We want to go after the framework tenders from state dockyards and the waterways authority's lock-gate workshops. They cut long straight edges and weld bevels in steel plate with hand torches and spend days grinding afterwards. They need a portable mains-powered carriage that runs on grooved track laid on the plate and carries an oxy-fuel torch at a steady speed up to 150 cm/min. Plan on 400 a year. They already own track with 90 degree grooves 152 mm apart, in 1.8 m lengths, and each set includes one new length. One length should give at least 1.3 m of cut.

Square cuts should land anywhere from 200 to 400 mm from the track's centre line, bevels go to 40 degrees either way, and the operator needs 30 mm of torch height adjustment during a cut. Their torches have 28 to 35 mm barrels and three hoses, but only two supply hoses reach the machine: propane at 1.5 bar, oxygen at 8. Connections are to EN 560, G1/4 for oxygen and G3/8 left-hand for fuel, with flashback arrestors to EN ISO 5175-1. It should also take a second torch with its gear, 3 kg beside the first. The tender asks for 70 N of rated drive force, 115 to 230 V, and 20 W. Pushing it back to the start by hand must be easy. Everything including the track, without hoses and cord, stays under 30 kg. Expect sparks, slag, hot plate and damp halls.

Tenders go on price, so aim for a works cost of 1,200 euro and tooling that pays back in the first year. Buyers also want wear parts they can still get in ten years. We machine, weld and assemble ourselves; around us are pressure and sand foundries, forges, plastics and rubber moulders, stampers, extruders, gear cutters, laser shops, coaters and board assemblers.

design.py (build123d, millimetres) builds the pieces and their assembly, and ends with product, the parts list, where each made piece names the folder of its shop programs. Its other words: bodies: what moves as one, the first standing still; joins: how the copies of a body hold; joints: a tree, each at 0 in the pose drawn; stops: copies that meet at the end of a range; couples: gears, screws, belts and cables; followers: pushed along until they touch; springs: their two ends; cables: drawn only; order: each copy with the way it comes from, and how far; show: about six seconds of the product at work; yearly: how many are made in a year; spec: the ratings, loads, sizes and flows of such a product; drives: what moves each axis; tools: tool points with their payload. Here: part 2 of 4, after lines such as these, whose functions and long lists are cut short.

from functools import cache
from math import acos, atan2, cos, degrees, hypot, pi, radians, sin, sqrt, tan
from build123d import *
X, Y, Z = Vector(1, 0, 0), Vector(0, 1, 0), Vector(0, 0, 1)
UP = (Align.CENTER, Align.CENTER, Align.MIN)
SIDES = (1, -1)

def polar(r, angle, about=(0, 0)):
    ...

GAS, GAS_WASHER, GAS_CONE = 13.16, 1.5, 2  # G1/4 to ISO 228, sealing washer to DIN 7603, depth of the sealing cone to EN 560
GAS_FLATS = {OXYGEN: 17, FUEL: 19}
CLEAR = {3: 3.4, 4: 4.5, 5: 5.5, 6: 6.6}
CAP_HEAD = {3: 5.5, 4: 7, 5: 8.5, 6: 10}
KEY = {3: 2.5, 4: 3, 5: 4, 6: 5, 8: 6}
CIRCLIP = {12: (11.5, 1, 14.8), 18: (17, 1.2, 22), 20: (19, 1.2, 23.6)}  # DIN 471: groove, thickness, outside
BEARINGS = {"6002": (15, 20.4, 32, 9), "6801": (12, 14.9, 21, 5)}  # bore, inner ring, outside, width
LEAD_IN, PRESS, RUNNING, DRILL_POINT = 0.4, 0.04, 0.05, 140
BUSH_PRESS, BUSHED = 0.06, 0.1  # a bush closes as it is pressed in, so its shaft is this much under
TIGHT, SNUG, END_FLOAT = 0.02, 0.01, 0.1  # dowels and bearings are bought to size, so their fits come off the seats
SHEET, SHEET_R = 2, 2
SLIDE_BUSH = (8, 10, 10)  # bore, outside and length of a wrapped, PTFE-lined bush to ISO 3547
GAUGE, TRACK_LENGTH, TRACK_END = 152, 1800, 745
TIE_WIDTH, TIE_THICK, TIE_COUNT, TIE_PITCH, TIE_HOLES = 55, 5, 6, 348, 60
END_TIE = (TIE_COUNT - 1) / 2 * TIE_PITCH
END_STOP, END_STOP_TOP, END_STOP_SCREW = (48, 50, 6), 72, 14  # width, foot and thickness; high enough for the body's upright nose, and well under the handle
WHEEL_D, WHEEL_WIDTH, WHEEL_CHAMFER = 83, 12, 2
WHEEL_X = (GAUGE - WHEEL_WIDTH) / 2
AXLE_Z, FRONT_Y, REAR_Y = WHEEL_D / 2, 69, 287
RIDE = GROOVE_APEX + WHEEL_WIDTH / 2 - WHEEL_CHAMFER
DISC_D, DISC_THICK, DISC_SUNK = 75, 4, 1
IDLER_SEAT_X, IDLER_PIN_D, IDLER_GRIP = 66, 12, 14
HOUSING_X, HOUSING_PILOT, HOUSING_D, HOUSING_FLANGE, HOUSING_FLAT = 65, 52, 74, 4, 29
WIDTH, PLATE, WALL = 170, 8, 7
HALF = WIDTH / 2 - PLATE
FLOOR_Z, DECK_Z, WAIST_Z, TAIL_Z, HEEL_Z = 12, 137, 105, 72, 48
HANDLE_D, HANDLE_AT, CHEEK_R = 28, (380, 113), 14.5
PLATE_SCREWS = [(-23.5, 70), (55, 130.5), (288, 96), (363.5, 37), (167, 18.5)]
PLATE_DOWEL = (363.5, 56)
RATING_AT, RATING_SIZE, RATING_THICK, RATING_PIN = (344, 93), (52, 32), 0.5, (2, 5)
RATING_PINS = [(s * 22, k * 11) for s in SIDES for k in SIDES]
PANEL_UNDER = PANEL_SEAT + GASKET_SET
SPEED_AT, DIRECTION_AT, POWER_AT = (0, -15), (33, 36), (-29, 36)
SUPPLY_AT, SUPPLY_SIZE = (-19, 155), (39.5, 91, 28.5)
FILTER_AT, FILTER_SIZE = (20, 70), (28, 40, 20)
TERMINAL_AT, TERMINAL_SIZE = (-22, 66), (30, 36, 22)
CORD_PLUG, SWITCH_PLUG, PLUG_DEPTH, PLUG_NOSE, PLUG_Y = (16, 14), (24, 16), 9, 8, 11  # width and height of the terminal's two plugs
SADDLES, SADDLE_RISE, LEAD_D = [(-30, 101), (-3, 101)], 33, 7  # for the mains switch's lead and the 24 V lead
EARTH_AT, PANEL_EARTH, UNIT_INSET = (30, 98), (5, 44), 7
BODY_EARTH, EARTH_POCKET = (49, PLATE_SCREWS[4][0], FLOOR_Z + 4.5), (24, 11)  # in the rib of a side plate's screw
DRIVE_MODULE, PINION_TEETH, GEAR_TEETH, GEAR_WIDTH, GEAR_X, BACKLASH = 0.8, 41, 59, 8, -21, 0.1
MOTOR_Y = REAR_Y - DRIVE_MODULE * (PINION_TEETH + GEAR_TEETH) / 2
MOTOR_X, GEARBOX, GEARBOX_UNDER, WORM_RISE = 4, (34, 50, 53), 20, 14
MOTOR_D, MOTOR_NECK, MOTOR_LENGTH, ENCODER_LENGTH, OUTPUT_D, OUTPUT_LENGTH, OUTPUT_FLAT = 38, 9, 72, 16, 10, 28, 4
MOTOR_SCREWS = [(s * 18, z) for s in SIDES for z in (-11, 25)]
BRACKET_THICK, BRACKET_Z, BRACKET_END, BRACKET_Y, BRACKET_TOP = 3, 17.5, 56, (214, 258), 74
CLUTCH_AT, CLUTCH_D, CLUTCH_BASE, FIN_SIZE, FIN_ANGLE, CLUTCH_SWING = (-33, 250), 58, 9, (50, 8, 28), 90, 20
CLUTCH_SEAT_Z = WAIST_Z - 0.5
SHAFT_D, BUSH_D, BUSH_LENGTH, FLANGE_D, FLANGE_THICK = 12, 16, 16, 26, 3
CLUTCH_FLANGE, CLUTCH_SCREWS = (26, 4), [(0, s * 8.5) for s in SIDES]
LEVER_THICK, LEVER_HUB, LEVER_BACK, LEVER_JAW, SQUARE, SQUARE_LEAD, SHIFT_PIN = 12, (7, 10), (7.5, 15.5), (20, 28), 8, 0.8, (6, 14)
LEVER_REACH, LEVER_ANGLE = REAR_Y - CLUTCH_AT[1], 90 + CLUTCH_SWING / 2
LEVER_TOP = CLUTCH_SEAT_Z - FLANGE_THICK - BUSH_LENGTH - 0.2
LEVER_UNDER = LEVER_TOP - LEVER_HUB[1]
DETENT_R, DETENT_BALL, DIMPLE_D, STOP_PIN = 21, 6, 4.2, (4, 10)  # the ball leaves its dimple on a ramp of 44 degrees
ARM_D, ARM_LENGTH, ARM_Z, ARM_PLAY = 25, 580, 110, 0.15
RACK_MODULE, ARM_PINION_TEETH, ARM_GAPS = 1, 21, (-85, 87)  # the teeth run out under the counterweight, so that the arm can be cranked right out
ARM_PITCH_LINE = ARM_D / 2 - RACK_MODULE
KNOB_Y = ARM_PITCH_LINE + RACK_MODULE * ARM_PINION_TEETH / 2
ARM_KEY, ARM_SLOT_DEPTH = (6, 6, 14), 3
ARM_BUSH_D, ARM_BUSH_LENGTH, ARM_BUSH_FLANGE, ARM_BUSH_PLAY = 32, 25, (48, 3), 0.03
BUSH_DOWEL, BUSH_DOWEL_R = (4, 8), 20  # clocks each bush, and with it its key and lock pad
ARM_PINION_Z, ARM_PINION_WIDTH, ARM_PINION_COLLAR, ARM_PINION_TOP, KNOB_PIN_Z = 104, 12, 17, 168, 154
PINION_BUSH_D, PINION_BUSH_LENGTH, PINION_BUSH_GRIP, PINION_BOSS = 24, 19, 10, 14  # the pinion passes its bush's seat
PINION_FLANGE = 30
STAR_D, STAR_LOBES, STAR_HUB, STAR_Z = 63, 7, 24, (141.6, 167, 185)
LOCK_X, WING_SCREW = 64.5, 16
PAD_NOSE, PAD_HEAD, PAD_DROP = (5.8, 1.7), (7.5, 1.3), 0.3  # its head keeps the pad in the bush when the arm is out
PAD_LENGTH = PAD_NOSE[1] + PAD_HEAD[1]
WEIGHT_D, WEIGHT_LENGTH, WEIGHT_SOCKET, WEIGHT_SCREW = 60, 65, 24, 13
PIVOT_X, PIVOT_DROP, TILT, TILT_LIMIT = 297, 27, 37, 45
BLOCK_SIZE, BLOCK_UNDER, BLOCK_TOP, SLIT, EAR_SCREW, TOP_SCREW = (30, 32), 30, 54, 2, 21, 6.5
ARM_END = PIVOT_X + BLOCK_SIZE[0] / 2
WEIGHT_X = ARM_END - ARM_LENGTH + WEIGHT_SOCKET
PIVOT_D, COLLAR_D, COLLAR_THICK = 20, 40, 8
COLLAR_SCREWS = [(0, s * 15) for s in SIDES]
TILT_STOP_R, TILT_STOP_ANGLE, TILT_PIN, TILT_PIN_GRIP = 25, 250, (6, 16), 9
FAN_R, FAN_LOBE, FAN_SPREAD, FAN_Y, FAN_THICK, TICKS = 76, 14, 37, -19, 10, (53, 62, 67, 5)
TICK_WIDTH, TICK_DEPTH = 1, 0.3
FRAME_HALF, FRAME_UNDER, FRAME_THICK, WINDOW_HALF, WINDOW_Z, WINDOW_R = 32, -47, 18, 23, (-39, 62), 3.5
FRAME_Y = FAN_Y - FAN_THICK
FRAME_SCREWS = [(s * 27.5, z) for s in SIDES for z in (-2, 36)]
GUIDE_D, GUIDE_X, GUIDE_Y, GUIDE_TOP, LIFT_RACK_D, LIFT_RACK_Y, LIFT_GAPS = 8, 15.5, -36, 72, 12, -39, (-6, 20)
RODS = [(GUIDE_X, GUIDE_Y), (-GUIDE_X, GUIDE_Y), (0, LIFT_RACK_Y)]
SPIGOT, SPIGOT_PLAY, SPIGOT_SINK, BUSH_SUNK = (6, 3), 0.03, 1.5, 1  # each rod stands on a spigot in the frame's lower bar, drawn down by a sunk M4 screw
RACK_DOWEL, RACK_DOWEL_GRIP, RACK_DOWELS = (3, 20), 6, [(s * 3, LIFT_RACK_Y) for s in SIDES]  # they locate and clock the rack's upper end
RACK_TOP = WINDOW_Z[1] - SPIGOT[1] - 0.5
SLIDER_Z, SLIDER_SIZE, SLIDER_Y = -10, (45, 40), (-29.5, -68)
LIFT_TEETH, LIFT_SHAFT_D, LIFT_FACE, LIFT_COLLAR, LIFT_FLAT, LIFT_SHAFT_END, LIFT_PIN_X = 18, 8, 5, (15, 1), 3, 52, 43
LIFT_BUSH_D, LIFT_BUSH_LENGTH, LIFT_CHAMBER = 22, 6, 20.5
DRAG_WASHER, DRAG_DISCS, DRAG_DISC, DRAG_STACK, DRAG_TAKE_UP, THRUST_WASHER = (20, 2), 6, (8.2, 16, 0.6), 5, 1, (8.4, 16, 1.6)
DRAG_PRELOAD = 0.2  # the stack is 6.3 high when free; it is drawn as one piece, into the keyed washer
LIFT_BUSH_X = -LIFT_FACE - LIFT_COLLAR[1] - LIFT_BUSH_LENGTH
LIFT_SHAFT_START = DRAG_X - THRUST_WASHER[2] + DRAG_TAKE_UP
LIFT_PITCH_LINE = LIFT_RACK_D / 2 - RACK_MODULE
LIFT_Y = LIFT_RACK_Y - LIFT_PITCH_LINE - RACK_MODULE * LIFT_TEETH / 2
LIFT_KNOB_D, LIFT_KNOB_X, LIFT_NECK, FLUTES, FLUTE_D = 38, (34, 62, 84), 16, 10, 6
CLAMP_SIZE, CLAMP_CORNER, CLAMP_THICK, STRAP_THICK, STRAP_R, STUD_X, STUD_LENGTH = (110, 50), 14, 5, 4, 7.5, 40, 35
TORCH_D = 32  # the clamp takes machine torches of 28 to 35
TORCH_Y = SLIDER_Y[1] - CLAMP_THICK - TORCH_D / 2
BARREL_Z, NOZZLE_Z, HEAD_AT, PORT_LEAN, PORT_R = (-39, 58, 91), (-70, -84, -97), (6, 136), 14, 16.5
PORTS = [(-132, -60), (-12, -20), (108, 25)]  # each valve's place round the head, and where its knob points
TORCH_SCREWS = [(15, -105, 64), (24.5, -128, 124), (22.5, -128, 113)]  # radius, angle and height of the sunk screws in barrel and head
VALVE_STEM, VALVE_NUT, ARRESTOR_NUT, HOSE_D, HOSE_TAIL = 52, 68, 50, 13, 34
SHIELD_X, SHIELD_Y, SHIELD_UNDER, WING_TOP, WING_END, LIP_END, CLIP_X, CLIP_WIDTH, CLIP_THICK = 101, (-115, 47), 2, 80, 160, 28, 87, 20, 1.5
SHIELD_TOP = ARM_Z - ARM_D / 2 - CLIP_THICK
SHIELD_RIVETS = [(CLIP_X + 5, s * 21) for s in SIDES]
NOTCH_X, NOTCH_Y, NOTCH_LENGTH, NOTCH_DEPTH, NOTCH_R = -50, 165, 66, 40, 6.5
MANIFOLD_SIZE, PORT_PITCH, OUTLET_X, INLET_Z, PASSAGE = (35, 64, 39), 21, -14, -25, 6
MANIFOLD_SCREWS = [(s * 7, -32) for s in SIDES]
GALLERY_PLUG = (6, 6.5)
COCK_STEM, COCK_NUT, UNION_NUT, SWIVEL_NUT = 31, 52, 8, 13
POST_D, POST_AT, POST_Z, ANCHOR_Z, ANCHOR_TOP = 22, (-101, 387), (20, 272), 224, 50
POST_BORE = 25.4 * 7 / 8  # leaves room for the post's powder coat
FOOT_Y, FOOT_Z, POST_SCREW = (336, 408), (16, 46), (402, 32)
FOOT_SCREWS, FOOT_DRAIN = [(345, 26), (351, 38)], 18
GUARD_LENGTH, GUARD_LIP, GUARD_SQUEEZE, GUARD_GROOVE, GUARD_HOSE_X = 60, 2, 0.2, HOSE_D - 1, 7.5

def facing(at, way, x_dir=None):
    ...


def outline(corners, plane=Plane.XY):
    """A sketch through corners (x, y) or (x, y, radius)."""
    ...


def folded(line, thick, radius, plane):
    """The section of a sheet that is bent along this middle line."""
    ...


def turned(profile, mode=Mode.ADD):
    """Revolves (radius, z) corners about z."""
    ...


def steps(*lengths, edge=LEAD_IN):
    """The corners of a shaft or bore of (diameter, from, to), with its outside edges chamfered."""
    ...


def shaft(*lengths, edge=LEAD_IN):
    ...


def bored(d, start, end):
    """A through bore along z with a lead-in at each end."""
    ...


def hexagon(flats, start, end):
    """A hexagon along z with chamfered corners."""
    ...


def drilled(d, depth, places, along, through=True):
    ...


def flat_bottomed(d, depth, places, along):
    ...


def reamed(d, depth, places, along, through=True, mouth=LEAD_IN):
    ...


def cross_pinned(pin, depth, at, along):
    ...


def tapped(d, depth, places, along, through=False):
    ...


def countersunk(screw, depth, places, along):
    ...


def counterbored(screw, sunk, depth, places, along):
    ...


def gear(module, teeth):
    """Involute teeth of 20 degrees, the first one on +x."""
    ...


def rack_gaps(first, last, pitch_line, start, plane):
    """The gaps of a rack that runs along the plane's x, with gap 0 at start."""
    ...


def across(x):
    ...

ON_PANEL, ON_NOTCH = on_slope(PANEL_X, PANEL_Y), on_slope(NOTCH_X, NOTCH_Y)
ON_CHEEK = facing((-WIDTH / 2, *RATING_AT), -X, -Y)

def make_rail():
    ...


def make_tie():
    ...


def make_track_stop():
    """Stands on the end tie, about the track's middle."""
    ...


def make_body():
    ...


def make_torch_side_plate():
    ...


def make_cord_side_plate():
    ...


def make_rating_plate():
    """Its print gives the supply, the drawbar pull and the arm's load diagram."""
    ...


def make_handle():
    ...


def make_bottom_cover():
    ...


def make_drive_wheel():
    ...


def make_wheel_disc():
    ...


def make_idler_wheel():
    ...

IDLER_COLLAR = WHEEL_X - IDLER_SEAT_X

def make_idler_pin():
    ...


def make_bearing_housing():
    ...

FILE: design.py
def lever_outline():
    """A fork that reaches over and under the axle gear's shoulder; x runs from the clutch shaft's axis to the axle."""
    (back, throat), (inner, outer), tip = LEVER_BACK, LEVER_JAW, LEVER_REACH + SHIFT_PIN[0]
    return outline([(-LEVER_HUB[0], LEVER_TOP, 1), (-LEVER_HUB[0], LEVER_UNDER, 1), (back, LEVER_UNDER, 1), (back, AXLE_Z - outer, 4), (tip, AXLE_Z - outer, 2), (tip, AXLE_Z - inner, 2),
                    (throat, AXLE_Z - inner, 2), (throat, AXLE_Z + inner, 2), (tip, AXLE_Z + inner, 2), (tip, AXLE_Z + outer, 2), (LEVER_REACH - 12, AXLE_Z + outer, 4), (back + 3, LEVER_TOP, 4)], Plane.XZ)


def make_clutch_lever():
    inner, outer = LEVER_JAW
    with BuildPart() as part:
        extrude(lever_outline(), LEVER_THICK / 2, both=True)
        with Locations((0, 0, LEVER_UNDER)):
            Box(SQUARE, SQUARE, LEVER_HUB[1], align=UP, mode=Mode.SUBTRACT)
        for s in SIDES:
            reamed(SHIFT_PIN[0] - TIGHT, outer - inner, [(LEVER_REACH, 0, AXLE_Z + s * outer)], -Z * s)
    return part.part


CLUTCH_RECESS = CLUTCH_SEAT_Z + CLUTCH_FLANGE[1] - WAIST_Z
CLUTCH_SLOT, FIN_R, FIN_TOP = (DETENT_R, -FIN_ANGLE, CLUTCH_SWING, STOP_PIN[0] + 0.2, 3.5), 18, 40


def arc_slot(r, start, sweep, width, depth, plane=Plane.XY):
    """A slot that lets a stop pin of 0.2 under its width swing through sweep."""
    play = degrees(0.1 / r)
    with BuildSketch(plane) as sketch:
        with BuildLine(mode=Mode.PRIVATE):
            arc = CenterArc((0, 0), r, start + play, sweep - 2 * play)
        SlotArc(arc, width)
    extrude(sketch.sketch, depth, dir=plane.z_dir, mode=Mode.SUBTRACT)


def make_clutch_knob():
    length, thick, height = FIN_SIZE
    top = CLUTCH_BASE + height
    with BuildPart() as part:
        turned([(0, CLUTCH_BASE), (length / 2, CLUTCH_BASE), (FIN_TOP / 2, top, FIN_R), (0, top)])
        Box(CLUTCH_D, thick, top, align=UP, mode=Mode.INTERSECT)
        shaft((CLUTCH_D, 0, CLUTCH_BASE), edge=1)
        Cylinder(CLUTCH_FLANGE[0] / 2, CLUTCH_RECESS, align=UP, mode=Mode.SUBTRACT)
        counterbored(3, 3, CLUTCH_BASE - CLUTCH_RECESS, [(*at, CLUTCH_BASE) for at in CLUTCH_SCREWS], -Z)
        drilled(DIMPLE_D, 1.5, [(*polar(DETENT_R, 180 - FIN_ANGLE + a), 0) for a in (0, CLUTCH_SWING)], Z, through=False)
        arc_slot(*CLUTCH_SLOT)
    return part.part


# ---- Cross arm, along its own z from the carriage's centre plane: teeth toward +x, key slot toward -y
def make_arm():
    with BuildPart() as part:
        shaft((ARM_D, ARM_END - ARM_LENGTH, ARM_END), edge=1)
        extrude(rack_gaps(*ARM_GAPS, ARM_PITCH_LINE, 0, Plane.ZX), ARM_D / 2, both=True, mode=Mode.SUBTRACT)
        with Locations((0, ARM_SLOT_DEPTH - ARM_D / 2, 0)):
            Box(ARM_KEY[0] + 0.1, ARM_D, 2 * ARM_LENGTH, align=(Align.CENTER, Align.MAX, Align.CENTER), mode=Mode.SUBTRACT)
    return part.part


def arm_key_slot():
    with BuildSketch(Plane.XZ) as sketch:
        with Locations((0, LOCK_X - HALF)):
            SlotOverall(ARM_KEY[2] - TIGHT, ARM_KEY[0] - TIGHT, rotation=90)
    return sketch.sketch


def make_arm_bush():
    """Slips into the body with its key and lock pad in it, onto a dowel; the side plate holds its flange."""
    over_pad = (0, ARM_BUSH_D / 2, LOCK_X - HALF)
    with BuildPart() as part:
        shaft((ARM_BUSH_D - ARM_BUSH_PLAY, -ARM_BUSH_LENGTH, 0), (ARM_BUSH_FLANGE[0], 0, ARM_BUSH_FLANGE[1]))
        bored(ARM_D + ARM_PLAY, -ARM_BUSH_LENGTH, ARM_BUSH_FLANGE[1])
        drilled(PAD_NOSE[0] + 0.2, 5, [over_pad], -Y)
        flat_bottomed(PAD_HEAD[0] + 0.5, (ARM_BUSH_D - ARM_D) / 2 - PAD_NOSE[1] + PAD_DROP, [over_pad], -Y)
        extrude(arm_key_slot(), ARM_BUSH_D, mode=Mode.SUBTRACT)
        reamed(BUSH_DOWEL[0] + RUNNING, ARM_BUSH_FLANGE[1], [(0, BUSH_DOWEL_R, 0)], Z)
    return part.part


def make_lock_pad():
    with BuildPart() as part:
        shaft((PAD_NOSE[0], 0, PAD_NOSE[1]), (PAD_HEAD[0], PAD_NOSE[1], PAD_LENGTH), edge=0.2)
    return part.part


def make_pinion_bush():
    """Its lower half is a pilot, so that the pinion is in mesh before the press begins."""
    with BuildPart() as part:
        shaft((PINION_BUSH_D - RUNNING, -PINION_BUSH_LENGTH, -PINION_BUSH_GRIP - 1), (PINION_BUSH_D + BUSH_PRESS, -PINION_BUSH_GRIP, 0), (PINION_FLANGE, 0, FLANGE_THICK))
        bored(SHAFT_D, -PINION_BUSH_LENGTH, FLANGE_THICK)
    return part.part


def make_arm_pinion():
    groove, thick, _ = CIRCLIP[SHAFT_D]
    d, collar, clip = SHAFT_D - BUSHED, DECK_Z - PINION_BUSH_LENGTH - END_FLOAT - ARM_PINION_Z, DECK_Z + FLANGE_THICK - ARM_PINION_Z
    with BuildPart() as part:
        shaft((ARM_PINION_COLLAR, 1, collar), (d, collar, clip - 0.1), (groove, clip - 0.1, clip + thick), (d, clip + thick, ARM_PINION_TOP - ARM_PINION_Z))
        extrude(gear(RACK_MODULE, ARM_PINION_TEETH), ARM_PINION_WIDTH, dir=Z)
        cross_pinned(4, SHAFT_D, (SHAFT_D / 2, 0, KNOB_PIN_Z - ARM_PINION_Z), -X)
    return part.part


def make_counterweight():
    r = (ARM_D + ARM_PLAY) / 2
    with BuildPart() as part:
        turned([(r + 1, 0), *steps((WEIGHT_D, 0, WEIGHT_LENGTH), edge=2), (0, WEIGHT_LENGTH), (0, WEIGHT_SOCKET), (r, WEIGHT_SOCKET), (r, 1)])
        tapped(8, WEIGHT_D / 2 - r + 1, [(0, WEIGHT_D / 2, WEIGHT_SCREW)], -Y, through=True)
    return part.part


# ---- Torch holder
def cross_block(bar, top, corner, hand):
    """Grips a bar along x and a pivot pin along y, each in a slit bore with its own clamp screw."""
    w, d = BLOCK_SIZE[0] / 2, BLOCK_SIZE[1] / 2
    with BuildPart() as part:
        extrude(outline([(-w, -BLOCK_UNDER), (w, -BLOCK_UNDER), (w, top - corner), (w - corner, top), (corner - w, top), (-w, top - corner)], Plane.XZ), d, both=True)
        reamed(bar, 2 * w, [(-w, 0, PIVOT_DROP)], X)
        reamed(PIVOT_D, 2 * d, [(0, -d, 0)], Y)
        with Locations((0, 0, PIVOT_DROP)):
            Box(2 * w, SLIT, top, align=UP, mode=Mode.SUBTRACT)
        Box(SLIT, 2 * d, BLOCK_UNDER, align=(Align.CENTER, Align.CENTER, Align.MAX), mode=Mode.SUBTRACT)
        drilled(CLEAR[6], d, [(0, d, top - TOP_SCREW)], -Y)
        tapped(6, d, [(0, -d, top - TOP_SCREW)], Y, through=True)
        drilled(CLEAR[6], w, [(hand * w, 0, -EAR_SCREW)], -X * hand)
        tapped(6, w, [(-hand * w, 0, -EAR_SCREW)], X * hand, through=True)
    return part.part


TILT_STOP = polar(TILT_STOP_R, TILT_STOP_ANGLE)


def make_holder_block():
    with BuildPart() as part:
        add(cross_block(ARM_D, BLOCK_TOP, 8, 1))
        reamed(TILT_PIN[0] - TIGHT, TILT_PIN_GRIP, [(TILT_STOP[0], -BLOCK_SIZE[1] / 2, TILT_STOP[1])], Y, through=False)
        with Locations((0, 0, BLOCK_TOP)):  # the index that the protractor's scale is read against
            Box(TICK_WIDTH, BLOCK_SIZE[1], TICK_DEPTH, align=(Align.CENTER, Align.MAX, Align.MAX), mode=Mode.SUBTRACT)
    return part.part


def make_anchor_block():
    return cross_block(POST_BORE, ANCHOR_TOP, 1, -1)


def make_pivot_pin():
    groove, thick, _ = CIRCLIP[PIVOT_D]
    d, clip = PIVOT_D - 0.02, BLOCK_SIZE[1] + 0.1
    with BuildPart() as part:
        shaft((COLLAR_D - RUNNING, -COLLAR_THICK, 0), (d, 0, clip), (groove, clip, clip + thick + 0.1), (d, clip + thick + 0.1, clip + 3.5))
        tapped(4, COLLAR_THICK, [(*at, -COLLAR_THICK) for at in COLLAR_SCREWS], Z, through=True)
    return part.part


COLLAR_SUNK = FAN_Y + BLOCK_SIZE[1] / 2 + COLLAR_THICK
FAN_SLOT = (TILT_STOP_R, TILT_STOP_ANGLE - TILT_LIMIT, 2 * TILT_LIMIT, TILT_PIN[0] + 0.2, 4.5)
TICK_LINES = [(polar(TICKS[0], 90 + a), polar(TICKS[2] if a % 15 == 0 else TICKS[1], 90 + a)) for a in range(-TILT_LIMIT, TILT_LIMIT + 1, TICKS[3])]


def make_protractor():
    """Lies on its own xy plane with its back at z = 0."""
    with BuildPart() as part:
        with BuildSketch() as plate:
            with BuildLine(mode=Mode.PRIVATE):
                arc = CenterArc((0, 0), FAN_R - FAN_LOBE, 90 - FAN_SPREAD, 2 * FAN_SPREAD)
            SlotArc(arc, 2 * FAN_LOBE)
            Circle(FRAME_HALF)
            Rectangle(2 * FRAME_HALF, FAN_R - FAN_LOBE, align=(Align.CENTER, Align.MIN))
            fillet([plate.vertices().sort_by_distance((s * FRAME_HALF, FRAME_HALF + 5, 0))[0] for s in SIDES], 4.5)
        extrude(amount=FAN_THICK)
        Cylinder(COLLAR_D / 2, COLLAR_SUNK, align=UP, mode=Mode.SUBTRACT)
        arc_slot(*FAN_SLOT)
        with BuildSketch():
            for a, b in TICK_LINES:
                SlotCenterPoint(((a[0] + b[0]) / 2, (a[1] + b[1]) / 2), b, TICK_WIDTH)
        extrude(amount=TICK_DEPTH, mode=Mode.SUBTRACT)
        countersunk(4, FAN_THICK - COLLAR_SUNK, [(*at, FAN_THICK) for at in COLLAR_SCREWS], -Z)
        countersunk(3, FAN_THICK, [(*at, 0) for at in FRAME_SCREWS], Z)
    return part.part


def make_slide_frame():
    with BuildPart() as part:
        with BuildSketch(Plane.XZ.offset(-FRAME_Y)) as frame:
            with Locations((0, FRAME_UNDER)):
                Rectangle(2 * FRAME_HALF, 2 * FAN_R, align=(Align.CENTER, Align.MIN))
            Circle(FAN_R, mode=Mode.INTERSECT)
            fillet([v for v in frame.vertices() if abs(abs(v.X) - FRAME_HALF) < 0.01], 3)
            with Locations((0, sum(WINDOW_Z) / 2)):
                RectangleRounded(2 * WINDOW_HALF, WINDOW_Z[1] - WINDOW_Z[0], WINDOW_R, mode=Mode.SUBTRACT)
        extrude(amount=FRAME_THICK)
        tapped(3, 8, [(x, FRAME_Y, z) for x, z in FRAME_SCREWS], -Y)
        reamed(SPIGOT[0], WINDOW_Z[0] - FRAME_UNDER, [(*at, FRAME_UNDER) for at in RODS], Z, mouth=SPIGOT_SINK)
        reamed(GUIDE_D, FAN_R - WINDOW_Z[1], [(*at, FAN_R) for at in RODS[:2]], -Z)
        reamed(RACK_DOWEL[0] - TIGHT, FAN_R - WINDOW_Z[1], [(*at, FAN_R) for at in RACK_DOWELS], -Z)
    return part.part


def rod(d, top):
    foot = WINDOW_Z[0] - SPIGOT[1]
    with BuildPart() as part:
        shaft((SPIGOT[0] - SPIGOT_PLAY, foot, WINDOW_Z[0]), (d, WINDOW_Z[0], top), edge=0.3)
        tapped(4, 10, [(0, 0, foot)], Z)
    return part.part


def make_guide_rod():
    return rod(GUIDE_D - RUNNING, GUIDE_TOP)


def make_lift_rack():
    with BuildPart() as part:
        add(rod(LIFT_RACK_D, RACK_TOP))
        extrude(rack_gaps(*LIFT_GAPS, LIFT_PITCH_LINE, SLIDER_Z, Plane.ZX), LIFT_RACK_D / 2, both=True, mode=Mode.SUBTRACT)
        drilled(RACK_DOWEL[0] + RUNNING, RACK_DOWEL_GRIP + 1, [(0, x, RACK_TOP) for x, _ in RACK_DOWELS], -Z, through=False)
    return part.part


LIFT_BORES = ((LIFT_BUSH_D, LIFT_BUSH_X + LIFT_BUSH_LENGTH), (LIFT_CHAMBER, LIFT_FACE + 1))  # the bush's seat and the pinion's room, and where each ends


def make_slider():
    w, h = SLIDER_SIZE
    with BuildPart() as part:
        with BuildSketch(Plane.XZ.offset(-SLIDER_Y[0])):
            RectangleRounded(w, h, WINDOW_R + 0.5)
        extrude(amount=SLIDER_Y[0] - SLIDER_Y[1])
        reamed(SLIDE_BUSH[1], h, [(*at, h / 2) for at in RODS[:2]], -Z)
        drilled(LIFT_RACK_D + 1, h, [(*RODS[2], h / 2)], -Z)
        reamed(SLIDE_BUSH[1], w, [(w / 2, LIFT_Y, 0)], -X)
        with Locations(facing((-w / 2, LIFT_Y, 0), X)):
            for d, end in LIFT_BORES:
                Cylinder(d / 2, w / 2 + end, align=UP, mode=Mode.SUBTRACT)
            Cone(LIFT_BUSH_D / 2 + LEAD_IN, LIFT_BUSH_D / 2, LEAD_IN, align=UP, mode=Mode.SUBTRACT)
        tapped(4, 9, [(x, SLIDER_Y[1], z) for x, z in COLLAR_SCREWS], Y)
    return part.part


def make_lift_bush():
    with BuildPart() as part:
        shaft((LIFT_BUSH_D + BUSH_PRESS, 0, LIFT_BUSH_LENGTH))
        bored(LIFT_SHAFT_D, 0, LIFT_BUSH_LENGTH)
    return part.part


FLAT_END = LIFT_BUSH_X + 1


def make_lift_pinion():
    d, collar = LIFT_SHAFT_D - RUNNING, -LIFT_FACE - LIFT_COLLAR[1]
    with BuildPart() as part:
        shaft((d, LIFT_SHAFT_START, collar), (LIFT_COLLAR[0], collar, 0), (d, 0, LIFT_SHAFT_END))
        extrude(gear(RACK_MODULE, LIFT_TEETH), LIFT_FACE, both=True)
        with Locations((LIFT_FLAT, 0, FLAT_END)):
            Box(d, d, FLAT_END - LIFT_SHAFT_START, align=(Align.MIN, Align.CENTER, Align.MAX), mode=Mode.SUBTRACT)
        tapped(4, 10, [(0, 0, LIFT_SHAFT_START)], Z)
        cross_pinned(3, LIFT_SHAFT_D, (0, LIFT_SHAFT_D / 2, LIFT_PIN_X), -Y)
    return part.part


def make_drag_washer():
    with BuildPart() as part:
        with BuildSketch(mode=Mode.PRIVATE) as eye:
            Circle(LIFT_SHAFT_D / 2 + 0.1)
            split(bisect_by=across(LIFT_FLAT + 0.1), keep=Keep.BOTTOM)
        Cylinder(DRAG_WASHER[0] / 2, DRAG_WASHER[1], align=UP)
        extrude(eye.sketch, DRAG_WASHER[1], mode=Mode.SUBTRACT)
    return part.part


FLUTE_PLACES = [polar(LIFT_KNOB_D / 2 + 1, 360 * k / FLUTES) for k in range(FLUTES)]


def make_lift_knob():
    neck, grip, end = LIFT_KNOB_X
    with BuildPart() as part:
        shaft((LIFT_NECK, neck, grip), (LIFT_KNOB_D, grip, end), edge=1)
        with Locations(*[(*at, grip) for at in FLUTE_PLACES]):
            Cylinder(FLUTE_D / 2 + 0.5, end - grip, align=UP, mode=Mode.SUBTRACT)
        reamed(LIFT_SHAFT_D, LIFT_SHAFT_END - neck + 1, [(0, 0, neck)], Z, through=False)
        cross_pinned(3, LIFT_NECK, (0, LIFT_NECK / 2, LIFT_PIN_X), -Y)
    return part.part


def clamp_outline():
    (w, h), c = (v / 2 for v in CLAMP_SIZE), CLAMP_CORNER
    return outline([(w, h - c), (w - c, h), (c - w, h), (-w, h - c), (-w, c - h), (c - w, -h), (w - c, -h), (w, c - h)])


def make_clamp_plate():
    with BuildPart() as part:
        extrude(clamp_outline(), CLAMP_THICK)
        countersunk(4, CLAMP_THICK, [(*at, CLAMP_THICK) for at in COLLAR_SCREWS], -Z)
        countersunk(5, CLAMP_THICK, [(s * STUD_X, 0, 0) for s in SIDES], Z)
    return part.part


STRAP_APEX = (TORCH_D + STRAP_THICK) / sqrt(2)
STRAP_LINE = [(-CLAMP_SIZE[0] / 2, STRAP_THICK / 2), (STRAP_THICK / 2 - STRAP_APEX, STRAP_THICK / 2), (0, STRAP_APEX),
              (STRAP_APEX - STRAP_THICK / 2, STRAP_THICK / 2), (CLAMP_SIZE[0] / 2, STRAP_THICK / 2)]


def make_v_strap():
    with BuildPart() as part:
        extrude(folded(STRAP_LINE, STRAP_THICK, STRAP_R, Plane.XZ), CLAMP_SIZE[1] / 2, both=True)
        extrude(clamp_outline(), TORCH_D, mode=Mode.INTERSECT)
        drilled(CLEAR[5] + 0.5, STRAP_THICK, [(s * STUD_X, 0, STRAP_THICK) for s in SIDES], -Z)
    return part.part


# ---- Heat shield, manifold and hose anchor
SHIELD_LIP = [(SHIELD_X, SHIELD_UNDER), (SHIELD_X, SHIELD_TOP - SHEET / 2), (CLIP_X, SHIELD_TOP - SHEET / 2)]
SHIELD_WING = [(SHIELD_X, LIP_END), (SHIELD_X, SHIELD_Y[1]), (WING_END, SHIELD_Y[1])]
SHIELD_CORNERS = (15, 20)


def make_heat_shield():
    with BuildPart() as part:
        extrude(folded(SHIELD_LIP, SHEET, SHEET_R, Plane.XZ.offset(-LIP_END)), LIP_END - SHIELD_Y[0], dir=-Y)
        extrude(folded(SHIELD_WING, SHEET, SHEET_R, Plane.XY.offset(SHIELD_UNDER)), WING_TOP - SHIELD_UNDER, dir=Z)
        for corner, r in zip(((SHIELD_X, SHIELD_Y[0], SHIELD_UNDER), (WING_END, SHIELD_Y[1], WING_TOP)), SHIELD_CORNERS):
            fillet(min(part.edges(), key=lambda e: (e.center() - Vector(corner)).length), r)
        drilled(3.1, SHEET, [(*at, SHIELD_TOP) for at in SHIELD_RIVETS], -Z)
    return part.part


OUTLETS = [(OUTLET_X, k * PORT_PITCH, 0) for k in (-1, 0, 1)]  # fuel, heating oxygen, cutting oxygen
INLETS = [(-MANIFOLD_SIZE[0], k * PORT_PITCH, INLET_Z) for k in (-1, 1)]  # fuel, oxygen
GALLERY = (OUTLET_X, MANIFOLD_SIZE[1] / 2, INLET_Z)


def make_manifold():
    w, l, h = MANIFOLD_SIZE
    with BuildPart() as part:
        extrude(outline([(-l / 2, 0), (-l / 2, -h, NOTCH_R), (l / 2, -h, NOTCH_R), (l / 2, 0)], Plane.YZ), w, dir=-X)
        tapped(GAS, 12, OUTLETS, -Z)
        drilled(PASSAGE, 4 - INLET_Z, OUTLETS, -Z, through=False)
        tapped(GAS, 12, INLETS, X)
        drilled(PASSAGE - 1, w + OUTLET_X, INLETS, X, through=False)
        drilled(PASSAGE - 1, l / 2, [GALLERY], -Y, through=False)  # joins the two oxygen outlets
        flat_bottomed(*GALLERY_PLUG, [GALLERY], -Y)
        counterbored(5, 5, w, [(-w, *at) for at in MANIFOLD_SCREWS], X)
    return part.part


def make_post():
    with BuildPart() as part:
        shaft((POST_D, *POST_Z), edge=1)
    return part.part


FOOT_X, FOOT_SUNK = 2 * POST_AT[0] + WIDTH / 2, 9.5


def make_post_foot():
    with BuildPart() as part:
        extrude(outline([(FOOT_Y[0], FOOT_Z[0], 2), (FOOT_Y[1], FOOT_Z[0], 2), (FOOT_Y[1], FOOT_Z[1], 2), (FOOT_Y[0], FOOT_Z[1], 2)], across(FOOT_X)), -WIDTH / 2 - FOOT_X, dir=X)
        flat_bottomed(POST_BORE, FOOT_Z[1] - POST_Z[0], [(*POST_AT, FOOT_Z[1])], -Z)
        counterbored(6, FOOT_SUNK, -WIDTH / 2 - FOOT_X, [(FOOT_X, *at) for at in FOOT_SCREWS], X)
        drilled(FOOT_DRAIN, POST_Z[0] - FOOT_Z[0], [(*POST_AT, POST_Z[0])], -Z)
        with Locations((*POST_AT, FOOT_Z[0])):
            Box(SLIT, FOOT_Y[1] - POST_AT[1], FOOT_Z[1] - FOOT_Z[0], align=(Align.CENTER, Align.MIN, Align.MIN), mode=Mode.SUBTRACT)
        drilled(CLEAR[5], POST_AT[0] - FOOT_X, [(FOOT_X, *POST_SCREW)], X)
        tapped(5, POST_AT[0] - FOOT_X, [(-WIDTH / 2, *POST_SCREW)], -X, through=True)
    return part.part


def guard_section(rise):
    """Half an octagon that lies in the V strap and on the clamp plate like a torch."""
    side, flat = TORCH_D / 2, TORCH_D / 2 + rise
    corner = flat * sqrt(2)
    return outline([(side, 0), (side, corner - side), (corner - flat, flat), (flat - corner, flat), (-side, corner - side), (-side, 0)])


def make_hose_guard():
    """One of two rubber jaws. Shut by the V strap, they squeeze each supply hose by 1; their lips hook over strap and plate."""
    with BuildPart() as part:
        extrude(guard_section(GUARD_SQUEEZE), GUARD_LENGTH / 2, both=True)
        for s in SIDES:
            extrude(Pos(0, 0, s * GUARD_LENGTH / 2) * guard_section(GUARD_LIP), (GUARD_LENGTH - CLAMP_SIZE[1]) / 2 - 0.2, dir=-Z * s)
        with Locations(*[(s * GUARD_HOSE_X, 0, 0) for s in SIDES]):
            Cylinder(GUARD_GROOVE / 2, GUARD_LENGTH, mode=Mode.SUBTRACT)
    return part.part


# ---- Bought parts
def screw(d, length, head, socket, socket_depth):
    with BuildPart() as part:
        turned([(0, -length), (d / 2 - 0.1 * d, -length), (d / 2, 0.1 * d - length), *head, (0, head[-1][1])])
        with BuildSketch(Plane.XY.offset(head[-1][1])):
            RegularPolygon(socket / 2, 6, major_radius=False)
        extrude(amount=-socket_depth, mode=Mode.SUBTRACT)
    return part.part


@cache
def make_cap_screw(d, length):
    r = CAP_HEAD[d] / 2
    return screw(d, length, [(d / 2, 0), (r, 0), (r, 0.9 * d), (r - 0.1 * d, d)], KEY[d], 0.55 * d)


@cache
def make_button_screw(d, length):
    return screw(d, length, [(d / 2, 0), (0.95 * d, 0), (0.95 * d, 0.08 * d), (0.8 * d, 0.3 * d), (0.42 * d, 0.55 * d)], KEY[d] - 0.5, 0.33 * d)


@cache
def make_sunk_screw(d, length):
    return screw(d, length, [(d / 2, -0.62 * d), (1.12 * d, 0)], KEY[d] - 0.6, 0.44 * d)


@cache
def make_set_screw(d, length):
    return screw(d, length, [(d / 2, 0)], d / 2, d / 2)


@cache
def make_washer_screw():
    """M4 x 10 with a captive washer of 12 x 1."""
    return screw(4, 9, [(2, 0), (6, 0), (6, 1), (3.5, 1), (3.5, 4.6), (3.1, 5)], KEY[4], 2.2)


@cache
def make_grooved_pin():
    d, length = RATING_PIN  # its three ridges, which grip in a drilled hole, are left off
    with BuildPart() as part:
        turned([(0, -length), (0.4 * d, -length), (d / 2, 0.5 - length), (d / 2, 0), (0.9 * d, 0), (0.6 * d, 0.6 * d, 1), (0, 0.6 * d)])
    return part.part


@cache
def make_dowel(d, length):
    with BuildPart() as part:
        shaft((d, 0, length), edge=0.1 * d)
    return part.part


@cache
def make_ring(bore, outside, height):
    with BuildPart() as part:
        turned([(bore / 2, 0), (outside / 2, 0), (outside / 2, height), (bore / 2, height)])
    return part.part


@cache
def make_slide_bush():
    bore, outside, length = SLIDE_BUSH
    with BuildPart() as part:
        shaft((outside + PRESS, 0, length), edge=0.3)
        Cylinder(bore / 2, length, align=UP, mode=Mode.SUBTRACT)
    return part.part


def make_disc_springs():
    """The discs lie back to back and rim to rim in turn, with a rim at each end of the stack."""
    (bore, outside, thick), pitch = DRAG_DISC, (DRAG_STACK + DRAG_PRELOAD) / DRAG_DISCS
    cone, land = pitch - thick, 0.3
    with BuildPart() as part:
        for k in range(DRAG_DISCS):
            rim, eye = (k * pitch + cone * (k % 2), k * pitch + cone * (1 - k % 2))
            turned([(r, z + t) for t, side in ((0, 1), (thick, -1)) for r, z in ((bore / 2, eye), (bore / 2 + land, eye), (outside / 2 - land, rim), (outside / 2, rim))[::side]])
    return part.part


@cache
def make_nut(d, flats, height):
    with BuildPart() as part:
        hexagon(flats, 0, height)
        Cylinder(d / 2, height, align=UP, mode=Mode.SUBTRACT)
    return part.part


@cache
def make_circlip(d):
    groove, thick, outside = CIRCLIP[d]
    with BuildPart() as part:
        add(make_ring(groove, outside, thick))
        Box(d, 2, thick, align=(Align.MIN, Align.CENTER, Align.MIN), mode=Mode.SUBTRACT)
    return part.part


def make_inner_ring(name):
    bore, ring, _, width = BEARINGS[name]
    return make_ring(bore, ring, width)


def make_outer_ring(name):
    _, ring, outside, width = BEARINGS[name]
    return make_ring(ring + 0.1, outside, width)


@cache
def make_key(w, length):
    with BuildPart() as part:
        with BuildSketch():
            SlotOverall(length, w)
        extrude(amount=w)
    return part.part


def make_ball():
    with BuildPart() as part:
        Sphere(DETENT_BALL / 2)
    return part.part


@cache
def make_rivet(grip):
    with BuildPart() as part:
        turned([(0, 1.8), (1.6, 1.3), (2.6, 0), (1.5, 0), (1.5, -grip), (2.6, -grip), (1.6, -grip - 1.3), (0, -grip - 1.8)])
    return part.part

@cache
def make_knurled_nut():
    with BuildPart() as part:
        shaft((10, 0, 6.5), (20, 6.5, 11.5), edge=0.6)
        Cylinder(2.5, 11.5, align=UP, mode=Mode.SUBTRACT)
    return part.part


@cache
def make_wing_screw():
    with BuildPart() as part:
        turned([(0, -WING_SCREW), (2.4, -WING_SCREW), (3, 0.6 - WING_SCREW), (3, 0), (6, 0), (4.5, 7), (0, 7)])
        for s in SIDES:
            extrude(outline([(s * 3, 1), (s * 15.5, 5, 4), (s * 15.5, 15.5, 4), (s * 7, 15.5, 3), (s * 3, 6)], Plane.XZ), 1.2, both=True)
    return part.part


@cache
def make_clamp_lever():
    """An adjustable clamp lever, 45 long, with an M6 x 30 screw."""
    with BuildPart() as part:
        shaft((6, -30, 0), (10, 0, 5), (13, 5, 22), edge=0.6)
        for x, z, w, h in ((2, 16, 11, 9), (24, 22.5, 8, 6), (46, 29, 9, 7)):
            with BuildSketch(across(x)):
                with Locations((0, z)):
                    RectangleRounded(w, h, 2.5)
        loft()
    return part.part


def make_star_knob():
    foot, star, top = STAR_Z
    with BuildPart() as part:
        with BuildSketch(Plane.XY.offset(star)) as lobes:
            Circle(STAR_D / 2)
            with PolarLocations(STAR_D / 2 + 11, STAR_LOBES):
                Circle(16, mode=Mode.SUBTRACT)
            fillet([v for v in lobes.vertices() if abs(hypot(v.X, v.Y) - STAR_D / 2) < 0.01], 2.5)
        extrude(amount=top - star)
        turned([(0, star), (STAR_D / 2 - 8, star), (STAR_D / 2 + 1, star + 6), (STAR_D / 2 + 1, top - 6), (STAR_D / 2 - 9, top), (0, top)], Mode.INTERSECT)
        turned([(0, foot), (9, foot), (9, foot + 5), (STAR_HUB / 2, foot + 6), (STAR_HUB / 2, star - 3), (STAR_HUB / 2 + 3, star), (0, star)])
        Cylinder(SHAFT_D / 2, ARM_PINION_TOP + 1, align=UP, mode=Mode.SUBTRACT)
        with Locations(facing((0, 0, KNOB_PIN_Z), X)):
            Cylinder(2, STAR_D, mode=Mode.SUBTRACT)
    return part.part


def make_gearmotor():
    """About its output shaft, with the mounting face at x = 0: worm gearbox, motor and encoder."""
    w, l, h = GEARBOX
    with BuildPart() as part:
        with BuildSketch(Plane.YZ):
            with Locations((0, h / 2 - GEARBOX_UNDER)):
                RectangleRounded(l, h, 5)
        extrude(amount=w)
        with Locations(facing((w / 2, -l / 2, WORM_RISE), -Y)):
            Cylinder(MOTOR_D / 2 - 3, MOTOR_NECK, align=UP)
            with Locations((0, 0, MOTOR_NECK)):
                Cylinder(MOTOR_D / 2, MOTOR_LENGTH - MOTOR_NECK, align=UP)
            with Locations((0, 0, MOTOR_LENGTH)):
                Cylinder(MOTOR_D / 2 - 4, ENCODER_LENGTH, align=UP)
        with Locations(facing((0, 0, 0), -X)):
            Cylinder(OUTPUT_D / 2 + 3, BRACKET_THICK, align=UP)
        with Locations(facing((w - 4, 0, 0), -X)):
            Cylinder(OUTPUT_D / 2 + 0.02, w, align=UP, mode=Mode.SUBTRACT)
        flat_bottomed(4, 8, [(0, *at) for at in MOTOR_SCREWS], X)
    return part.part


def make_gearmotor_shaft():
    with BuildPart() as part:
        shaft((OUTPUT_D, -OUTPUT_LENGTH, GEARBOX[0] - 4))
        with Locations((0, -OUTPUT_FLAT, -6)):
            Box(OUTPUT_D, 2, OUTPUT_LENGTH, align=(Align.CENTER, Align.MAX, Align.MAX), mode=Mode.SUBTRACT)
    return part.part


def electric_unit(size, terminals):
    w, l, h = size
    with BuildPart() as part:
        with BuildSketch():
            RectangleRounded(w, l, 2)
        extrude(amount=h)
        if terminals:
            with Locations(*[(0, s * l / 2, h) for s in SIDES]):
                Box(w, 2 * terminals, 12, mode=Mode.SUBTRACT)
        flat_bottomed(3, 6, [(0, s * (l / 2 - UNIT_INSET), 0) for s in SIDES], Z)
    return part.part


def make_power_supply():
    return electric_unit(SUPPLY_SIZE, 11)


def make_mains_filter():
    return electric_unit(FILTER_SIZE, 0)


def plug_nose(size):
    """A cut corner keys the plug."""
    w, d = size[0] / 2 - 1.5, PLUG_DEPTH / 2 - 1
    return outline([(-w, -d), (w, -d), (w, d - 2), (w - 2, d), (-w, d)])


def make_fused_terminal():
    with BuildPart() as part:
        add(electric_unit(TERMINAL_SIZE, 0))
        for s, size in ((-1, CORD_PLUG), (1, SWITCH_PLUG)):
            extrude(Pos(0, s * PLUG_Y, TERMINAL_SIZE[2]) * plug_nose(size), PLUG_NOSE, dir=-Z, mode=Mode.SUBTRACT)
    return part.part


def make_terminal_plug(size):
    with BuildPart() as part:
        with BuildSketch():
            RectangleRounded(size[0], PLUG_DEPTH, 1)
        extrude(amount=size[1])
        extrude(plug_nose(size), PLUG_NOSE, dir=-Z)
    return part.part


@cache
def make_wire_saddle():
    with BuildPart() as part:
        Box(10, 8, 8, align=UP)
        Box(5, 5, SADDLE_RISE, align=UP)
        with Locations(facing((0, 0, SADDLE_RISE), Y)):
            Cylinder(LEAD_D / 2 + 1.5, 5)
            Cylinder(LEAD_D / 2, 5, mode=Mode.SUBTRACT)
        with Locations((0, 0, SADDLE_RISE)):
            Box(LEAD_D / 3, 5, LEAD_D, align=UP, mode=Mode.SUBTRACT)
        flat_bottomed(3, 6, [(0, 0, 0)], Z)
    return part.part


def make_earth_lug():
    with BuildPart() as part:
        add(make_ring(4.3, 8.5, 0.8))
        with Locations((0, -3.5, 0)):
            Box(3, 8, 0.8, align=(Align.CENTER, Align.MAX, Align.MIN))
        with Locations(facing((0, -7, 2), -Y)):
            Cylinder(1.8, 6, align=UP)
    return part.part


TOGGLE_SIZE, TOGGLE_DEPTH, SHROUD_Z, SHROUD_NECK = (29, 18, 19), 26, (-38, -12), (15.5, -32)


@cache
def make_toggle_switch():
    with BuildPart() as part:
        Box(*TOGGLE_SIZE, align=(Align.CENTER, Align.CENTER, Align.MAX))
        Cylinder(6, 8, align=UP)
        with Locations(*[(x, y, -TOGGLE_DEPTH) for x in (-10, 0, 10) for y in (-5, 5)]):
            Box(0.8, 4.8, 7, align=UP)
    return part.part


def make_switch_shroud():
    """Covers the mains switch's tabs, and grips the lead's sleeve in its neck."""
    (w, l, _), (under, top), wall = TOGGLE_SIZE, SHROUD_Z, 1.5
    with BuildPart() as part:
        with BuildSketch(Plane.XY.offset(under)):
            RectangleRounded(w + 2 * wall, l + 2 * wall, wall)
        extrude(amount=top - under)
        with Locations(facing((0, *SHROUD_NECK), -Y)):
            Cylinder(LEAD_D / 2 + wall, SHROUD_NECK[0], align=UP)
            Cylinder(LEAD_D / 2, SHROUD_NECK[0], align=UP, mode=Mode.SUBTRACT)
        with Locations((0, 0, under + wall)):
            Box(w, l, top - under, align=UP, mode=Mode.SUBTRACT)
    return part.part


@cache
def make_switch_boot():
    with BuildPart() as part:
        hexagon(19, 0, 7)
        turned([(0, 7), (7, 7), (5, 11), (0, 11)])
        with Locations(Pos(0, 0, 7) * Rot(0, 14, 0)):
            Cone(2.6, 3.6, 16, align=UP)
            with Locations((0, 0, 15.5)):
                Sphere(3.7)
        Cylinder(6, 6, align=UP, mode=Mode.SUBTRACT)
    return part.part


def make_potentiometer():
    with BuildPart() as part:
        shaft((16, -9, 0), (7, 0, 6.5), edge=0.2)
        with Locations((11, 0, -4)):
            Box(8, 12, 1)
        with Locations((0, 0, -4)):
            Cylinder(3.02, 11, align=UP, mode=Mode.SUBTRACT)
    return part.part


def make_potentiometer_shaft():
    with BuildPart() as part:
        shaft((6, -4, 19))
    return part.part


def make_speed_knob():
    with BuildPart() as part:
        turned([(0, 3.5), (12, 3.5), (12, 6), (10.5, 7), (9.5, 23, 1.5), (0, 23)])
        with BuildSketch(Plane.XY.offset(8)):
            with PolarLocations(11.6, 10):
                Circle(2.5)
        extrude(amount=16, mode=Mode.SUBTRACT)
        Cylinder(3, 19, align=UP, mode=Mode.SUBTRACT)
        Cylinder(7, 7.5, align=UP, mode=Mode.SUBTRACT)
    return part.part


CORD_D, GLAND_LENGTH = 7, 77


def make_cord_gland():
    with BuildPart() as part:
        shaft((16, -PLATE, 0), (16.5, 0, 10), (10, 10, GLAND_LENGTH))
        hexagon(20, 0, 5)
        hexagon(20, 9, 21)
        for k in range(7):  # the spiral's turns as rings
            shaft((19 - 0.8 * k, 24 + 8 * k, 28.5 + 8 * k), edge=1)
        Cylinder(CORD_D / 2, 2 * GLAND_LENGTH, mode=Mode.SUBTRACT)
    return part.part


def make_mains_plug():
    with BuildPart() as part:
        turned([(0, 0), (5, 0), (7, 18), (17, 30), (18.5, 34), (18.5, 52), (0, 52)])
        with Locations(*[(s * 9.5, 0, 52) for s in SIDES]):
            Cylinder(2.4, 19, align=UP)
    return part.part


CLIP_PIVOT = (30, -7)


def make_clip_jaw():
    """The spring clamp's upper jaw and handle, about the arm's axis."""
    apex = (ARM_D + CLIP_THICK) / sqrt(2)
    with BuildPart() as part:
        extrude(folded([(-13, apex - 13), (0, apex), (22, apex - 22), (80, 4)], CLIP_THICK, 5, Plane.YZ), CLIP_WIDTH, dir=X)
        for x in (0, CLIP_WIDTH - CLIP_THICK):
            with BuildSketch(across(x)):
                with Locations(CLIP_PIVOT):
                    Circle(5)
            extrude(amount=CLIP_THICK)
    return part.part


def make_clip_base():
    z = -(ARM_D + CLIP_THICK) / 2
    with BuildPart() as part:
        extrude(folded([(-28, z), (38, z), (80, z - 3)], CLIP_THICK, 5, Plane.YZ), CLIP_WIDTH, dir=X)
        with BuildSketch(across(CLIP_THICK)):  # the pivot with its spring
            with Locations((CLIP_PIVOT[0], CLIP_PIVOT[1] - 2)):
                Circle(4)
        extrude(amount=CLIP_WIDTH - 2 * CLIP_THICK)
        drilled(3.1, CLIP_THICK, [(x - CLIP_X, y, -ARM_D / 2) for x, y in SHIELD_RIVETS], -Z)
    return part.part


ON_HEAD = Pos(HEAD_AT[0], 0, HEAD_AT[1]) * Rot(0, PORT_LEAN, 0)


def make_torch():
    low, seam, top = BARREL_Z
    with BuildPart() as part:
        with BuildSketch(Plane.XY.offset(top)):
            with Locations((HEAD_AT[0] / 2, 0)):
                RegularPolygon(19.5, 3, major_radius=False, rotation=PORTS[1][0])
                RegularPolygon(28, 3, major_radius=False, rotation=PORTS[1][0] + 60, mode=Mode.INTERSECT)
            with Locations(*[polar(30.5, at + 60, (HEAD_AT[0] / 2, 0)) for at, _ in PORTS]):  # flutes between the three lobes
                Circle(14, mode=Mode.SUBTRACT)
        extrude(amount=60)
        turned([(0, top), (TORCH_D / 2, top), (40, top + 34), (40, top + 60), (0, top + 60)], Mode.INTERSECT)
        split(bisect_by=Plane(ON_HEAD), keep=Keep.BOTTOM)
        shaft((TORCH_D, low, seam), (TORCH_D - 1.2, seam, seam + 0.8), (TORCH_D, seam + 0.8, top + 1), edge=0.25)
        with Locations((0, 0, low)):
            Cylinder(3, top + 10 - low, align=UP, mode=Mode.SUBTRACT)
        for r, angle, z in TORCH_SCREWS:
            head = facing((*polar(r, angle), z), (*polar(1, angle), 0))
            with Locations(head):
                Cylinder(3, 8, align=UP, mode=Mode.SUBTRACT)
            with BuildSketch(Plane(head)):
                RegularPolygon(1.5, 6, major_radius=False)
            extrude(amount=-2, mode=Mode.SUBTRACT)
    return part.part


def make_nozzle_nut():
    with BuildPart() as part:
        shaft((24, NOZZLE_Z[0], BARREL_Z[0]), edge=0.8)
        hexagon(22, NOZZLE_Z[1], NOZZLE_Z[0])
        Cylinder(3, 200, mode=Mode.SUBTRACT)
    return part.part


def make_nozzle():
    with BuildPart() as part:
        turned([(1, NOZZLE_Z[2]), (4.5, NOZZLE_Z[2]), (7.5, NOZZLE_Z[1] - 5), (7.5, NOZZLE_Z[1]), (3, NOZZLE_Z[1])])
    return part.part


def gas_passage(end):
    """The passage, with the hollow cone that a hose connection's nipple seals in."""
    r = PASSAGE / 2
    turned([(0, -100), (r, -100), (r, end - GAS_CONE), (r + GAS_CONE, end), (0, end)], Mode.SUBTRACT)


def gas_socket(gas):
    """A union nut's thread round the nipple's cone."""
    r = PASSAGE / 2
    turned([(0, 0), (gas / 2, 0), (gas / 2, 10), (r + GAS_CONE, 10), (r, 10 - GAS_CONE), (r, 100), (0, 100)], Mode.SUBTRACT)


@cache
def make_torch_valve(gas):
    with BuildPart() as part:
        shaft((12, 0, 35), (17, 35, VALVE_NUT - 4), (gas, VALVE_NUT - 4, VALVE_NUT + 10))
        hexagon(15, 0, 6)
        hexagon(19, 13, 35)
        with BuildSketch(Plane.YZ):
            with Locations((0, VALVE_STEM)):
                Circle(7)
        extrude(amount=15)
        with BuildSketch(across(15)):
            with Locations((0, VALVE_STEM)):
                RegularPolygon(7.5, 6, major_radius=False)
        extrude(amount=12)
        with Locations(facing((27, 0, VALVE_STEM), X)):
            Cylinder(3.5, 22, align=UP)
        gas_passage(VALVE_NUT + 10)
    return part.part


@cache
def make_valve_knob():
    with BuildPart() as part:
        shaft((28, 28, 46), edge=1.5)
        with BuildSketch(Plane.XY.offset(28)):
            with PolarLocations(16, 8):
                Circle(3.6)
            Circle(3.5)
        extrude(amount=18, mode=Mode.SUBTRACT)
    return part.part


@cache
def make_flashback_arrestor(gas):
    with BuildPart() as part:
        hexagon(19, 0, 18)
        shaft((16, 17, 20), (20, 20, ARRESTOR_NUT - 3), (gas, ARRESTOR_NUT - 3, ARRESTOR_NUT + 10), edge=0.8)
        gas_socket(gas)
        gas_passage(ARRESTOR_NUT + 10)
    return part.part


@cache
def make_hose_nut(gas):
    with BuildPart() as part:
        hexagon(GAS_FLATS[gas], 0, 18)
        shaft((HOSE_D, 17, HOSE_TAIL))
        gas_socket(gas)
    return part.part


@cache
def make_hose_clip():
    with BuildPart() as part:
        with Locations((0, 0, HOSE_TAIL - 9)):
            add(make_ring(HOSE_D, HOSE_D + 2, 9))
        with Locations(facing((HOSE_D / 2 + 3.6, 0, HOSE_TAIL - 4.5), Y)):
            Cylinder(3.4, 14)
            hexagon(7, -11, -7)
            with Locations((0, 0, -11)):
                Box(9, 1.2, 3, mode=Mode.SUBTRACT)
    return part.part


@cache
def make_gas_union(gas):
    with BuildPart() as part:
        shaft((GAS, -9, 4), (gas, 4, UNION_NUT + 10))
        hexagon(GAS_FLATS[gas], GAS_WASHER, 7)
        gas_passage(UNION_NUT + 10)
    return part.part


@cache
def make_gas_cock(gas):
    """Its nipple is drawn into the inlet union's cone by a swivel nut, so the cock itself stands upright and is never turned."""
    seat, r = UNION_NUT + 10, PASSAGE / 2
    with BuildPart() as part:
        turned([(0, seat - GAS_CONE), (r, seat - GAS_CONE), (r + GAS_CONE, seat), (gas / 2 - 1, seat), (gas / 2 - 1, seat + 1.5), (4.5, seat + 1.5), (4.5, COCK_STEM), (0, COCK_STEM)])
        shaft((16, COCK_STEM - 8, COCK_NUT - 6), (gas, COCK_NUT - 6, COCK_NUT + 10))
        hexagon(GAS_FLATS[gas], COCK_STEM + 10, COCK_NUT - 3)
        with Locations(facing((-10, 0, COCK_STEM), X)):
            Cylinder(9, 32, align=UP)
        with Locations(facing((-6, 0, COCK_STEM), X)):  # the plug's seat, and the gland that keeps it in
            Cylinder(5.02, 24.05, align=UP, mode=Mode.SUBTRACT)
            Cylinder(4.02, 32, align=UP, mode=Mode.SUBTRACT)
        gas_passage(COCK_NUT + 10)
    return part.part


@cache
def make_cock_nut(gas):
    with BuildPart() as part:
        hexagon(GAS_FLATS[gas], 0, SWIVEL_NUT)
        Cylinder(gas / 2, SWIVEL_NUT - 1.5, align=UP, mode=Mode.SUBTRACT)
        Cylinder(4.6, SWIVEL_NUT, align=UP, mode=Mode.SUBTRACT)
    return part.part


@cache
def make_cock_plug():
    """The cock's cross-drilled plug with its black grip."""
    with BuildPart() as part:
        shaft((10, -6, 18), (8, 18, 34), (11, 34, 54), edge=0.8)
        with Locations(facing((0, 0, 0), X)):
            Cylinder(PASSAGE / 2 - 0.5, 20, mode=Mode.SUBTRACT)
    return part.part


def make_gallery_plug():
    """Slips into a drilled hole; its ball is then driven in, and spreads the ribbed sleeve into the wall."""
    d, length = GALLERY_PLUG
    with BuildPart() as part:
        shaft((d, -length, 0), edge=0.3)
        Cylinder(d / 2 - 0.8, 2, mode=Mode.SUBTRACT)
    return part.part


# ---- Places
CAR = Pos(0, 0, RIDE)
PANEL, MANIFOLD = CAR * ON_PANEL, CAR * ON_NOTCH
BLOCK = CAR * Pos(PIVOT_X, 0, ARM_Z - PIVOT_DROP)
HOLDER = BLOCK * Rot(0, -TILT, 0)
TORCH = HOLDER * Pos(0, TORCH_Y, 0)
LIFT = HOLDER * facing((0, LIFT_Y, SLIDER_Z), X, Y)
ANCHOR = CAR * facing((POST_AT[0], POST_AT[1] + PIVOT_DROP, ANCHOR_Z), -Y, -Z)
CLAMPS = [HOLDER * facing((0, SLIDER_Y[1], SLIDER_Z), -Y, X), ANCHOR * facing((0, -BLOCK_SIZE[1] / 2 - COLLAR_THICK, 0), -Y, X)]
STRAP_Z = CLAMP_THICK + TORCH_D / 2
AXLE = CAR * facing((0, REAR_Y, AXLE_Z), X, -Y)
OUTPUT = CAR * facing((MOTOR_X, MOTOR_Y, AXLE_Z), X, Y)
PINION = OUTPUT * Pos(0, 0, GEAR_X - 0.5 - MOTOR_X)
CLUTCH = CAR * Pos(*CLUTCH_AT, 0) * Rot(0, 0, FIN_ANGLE)
LEVER = CAR * Pos(*CLUTCH_AT, 0) * Rot(0, 0, LEVER_ANGLE)
KNOB = CAR * Pos(0, KNOB_Y, 0) * Rot(0, 0, -90)
WEIGHT = CAR * facing((WEIGHT_X, 0, ARM_Z), -X, -Y)
WHEELS = [CAR * facing((s * WHEEL_X, REAR_Y, AXLE_Z), X * s, -Y) for s in SIDES]
HOUSINGS = [CAR * facing((s * HOUSING_X, REAR_Y, AXLE_Z), X * s, Y * s) for s in SIDES]
IDLERS = [CAR * facing((s * IDLER_SEAT_X, FRONT_Y, AXLE_Z), X * s, Y) for s in SIDES]
IDLER_RINGS = [place * Pos(0, 0, IDLER_COLLAR + k * BEARINGS["6801"][3]) for place in IDLERS for k in (0, 1)]
DISCS = [place * Pos(0, 0, WHEEL_WIDTH - DISC_SUNK) for place in WHEELS]
TOGGLES = [PANEL * Pos(*DIRECTION_AT, 0) * Rot(0, 0, 90), PANEL * Pos(*POWER_AT, 0)]
SPEED = PANEL * Pos(*SPEED_AT, PANEL_UNDER)
TERMINAL = CAR * Pos(*TERMINAL_AT, FLOOR_Z)
PLUGS = [TERMINAL * Pos(0, s * PLUG_Y, TERMINAL_SIZE[2]) for s in (-1, 1)]
EARTHS = [CAR * facing((*EARTH_AT, FLOOR_Z), Z, -Y), PANEL * facing((*PANEL_EARTH, PANEL_UNDER), -Z, -X), CAR * facing(BODY_EARTH, -Z, Y)]
VALVES = [TORCH * ON_HEAD * Pos(*polar(PORT_R, at), 0) * Rot(0, 0, knob) for at, knob in PORTS]
COCKS = [MANIFOLD * facing(at, -X, Z) for at in INLETS]
HOSE_NUTS = ([place * Pos(0, 0, VALVE_NUT + ARRESTOR_NUT) * Rot(0, 0, turn) for place, turn in zip(VALVES, (-60, -60, 60))]
             + [MANIFOLD * Pos(*at) * Pos(0, 0, UNION_NUT) for at in OUTLETS] + [place * Pos(0, 0, COCK_NUT) for place in COCKS])
FUEL_ENDS, OXYGEN_ENDS = (2, 3, 6), (0, 1, 4, 5, 7)  # of those places: on the torch, the outlets and the cocks
GUARD = CLAMPS[1] * facing((0, 0, STRAP_Z), Y, X)
PLUG = facing((-200, 780, 18.5), Y, Z)

if __name__ == "__main__":
    rail, tie, wheel, disc, idler, pin, housing = make_rail(), make_tie(), make_drive_wheel(), make_wheel_disc(), make_idler_wheel(), make_idler_pin(), make_bearing_housing()
    arm_bush, pad, pivot, guide, plate, strap, guard = make_arm_bush(), make_lock_pad(), make_pivot_pin(), make_guide_rod(), make_clamp_plate(), make_v_strap(), make_hose_guard()
    track, stop = Pos(0, TRACK_END - TRACK_LENGTH / 2, 0), make_track_stop()
    assembly = Compound(children=[
        *[track * Pos(s * GAUGE / 2, 0, 0) * Rot(0, 0, 90 - 90 * s) * rail for s in SIDES],  # Rail
        *[track * Pos(0, (k - (TIE_COUNT - 1) / 2) * TIE_PITCH, 0) * tie for k in range(TIE_COUNT)],  # Tie
        *[track * Rot(0, 0, turn) * stop for turn in (0, 180)],  # Track stop
        *[track * Rot(0, 0, turn) * Pos(s * END_STOP_SCREW, END_TIE, TIE_THICK + END_STOP[2]) * make_sunk_screw(4, 10) for turn in (0, 180) for s in SIDES],  # Stop screw
        CAR * make_body(),  # Body-1
        CAR * make_torch_side_plate(),  # Torch side plate-1
        CAR * make_cord_side_plate(),  # Cord side plate-1
        *[CAR * facing((s * (HALF - 6), *PLATE_DOWEL), X * s) * make_dowel(4, 10) for s in SIDES],  # Plate dowel
        *[CAR * facing((s * (WIDTH / 2 - 4.4), *at), X * s) * make_cap_screw(4, 12) for s in SIDES for at in PLATE_SCREWS],  # Plate screw
        CAR * ON_CHEEK * make_rating_plate(),  # Rating plate-1
        *[CAR * ON_CHEEK * Pos(*at, RATING_THICK) * make_grooved_pin() for at in RATING_PINS],  # Rating pin
        CAR * facing((0, *HANDLE_AT), X) * make_handle(),  # Handle-1
        *[CAR * facing((s * WIDTH / 2, *HANDLE_AT), X * s) * make_sunk_screw(6, 20) for s in SIDES],  # Handle screw
        CAR * make_bottom_cover(),  # Bottom cover-1
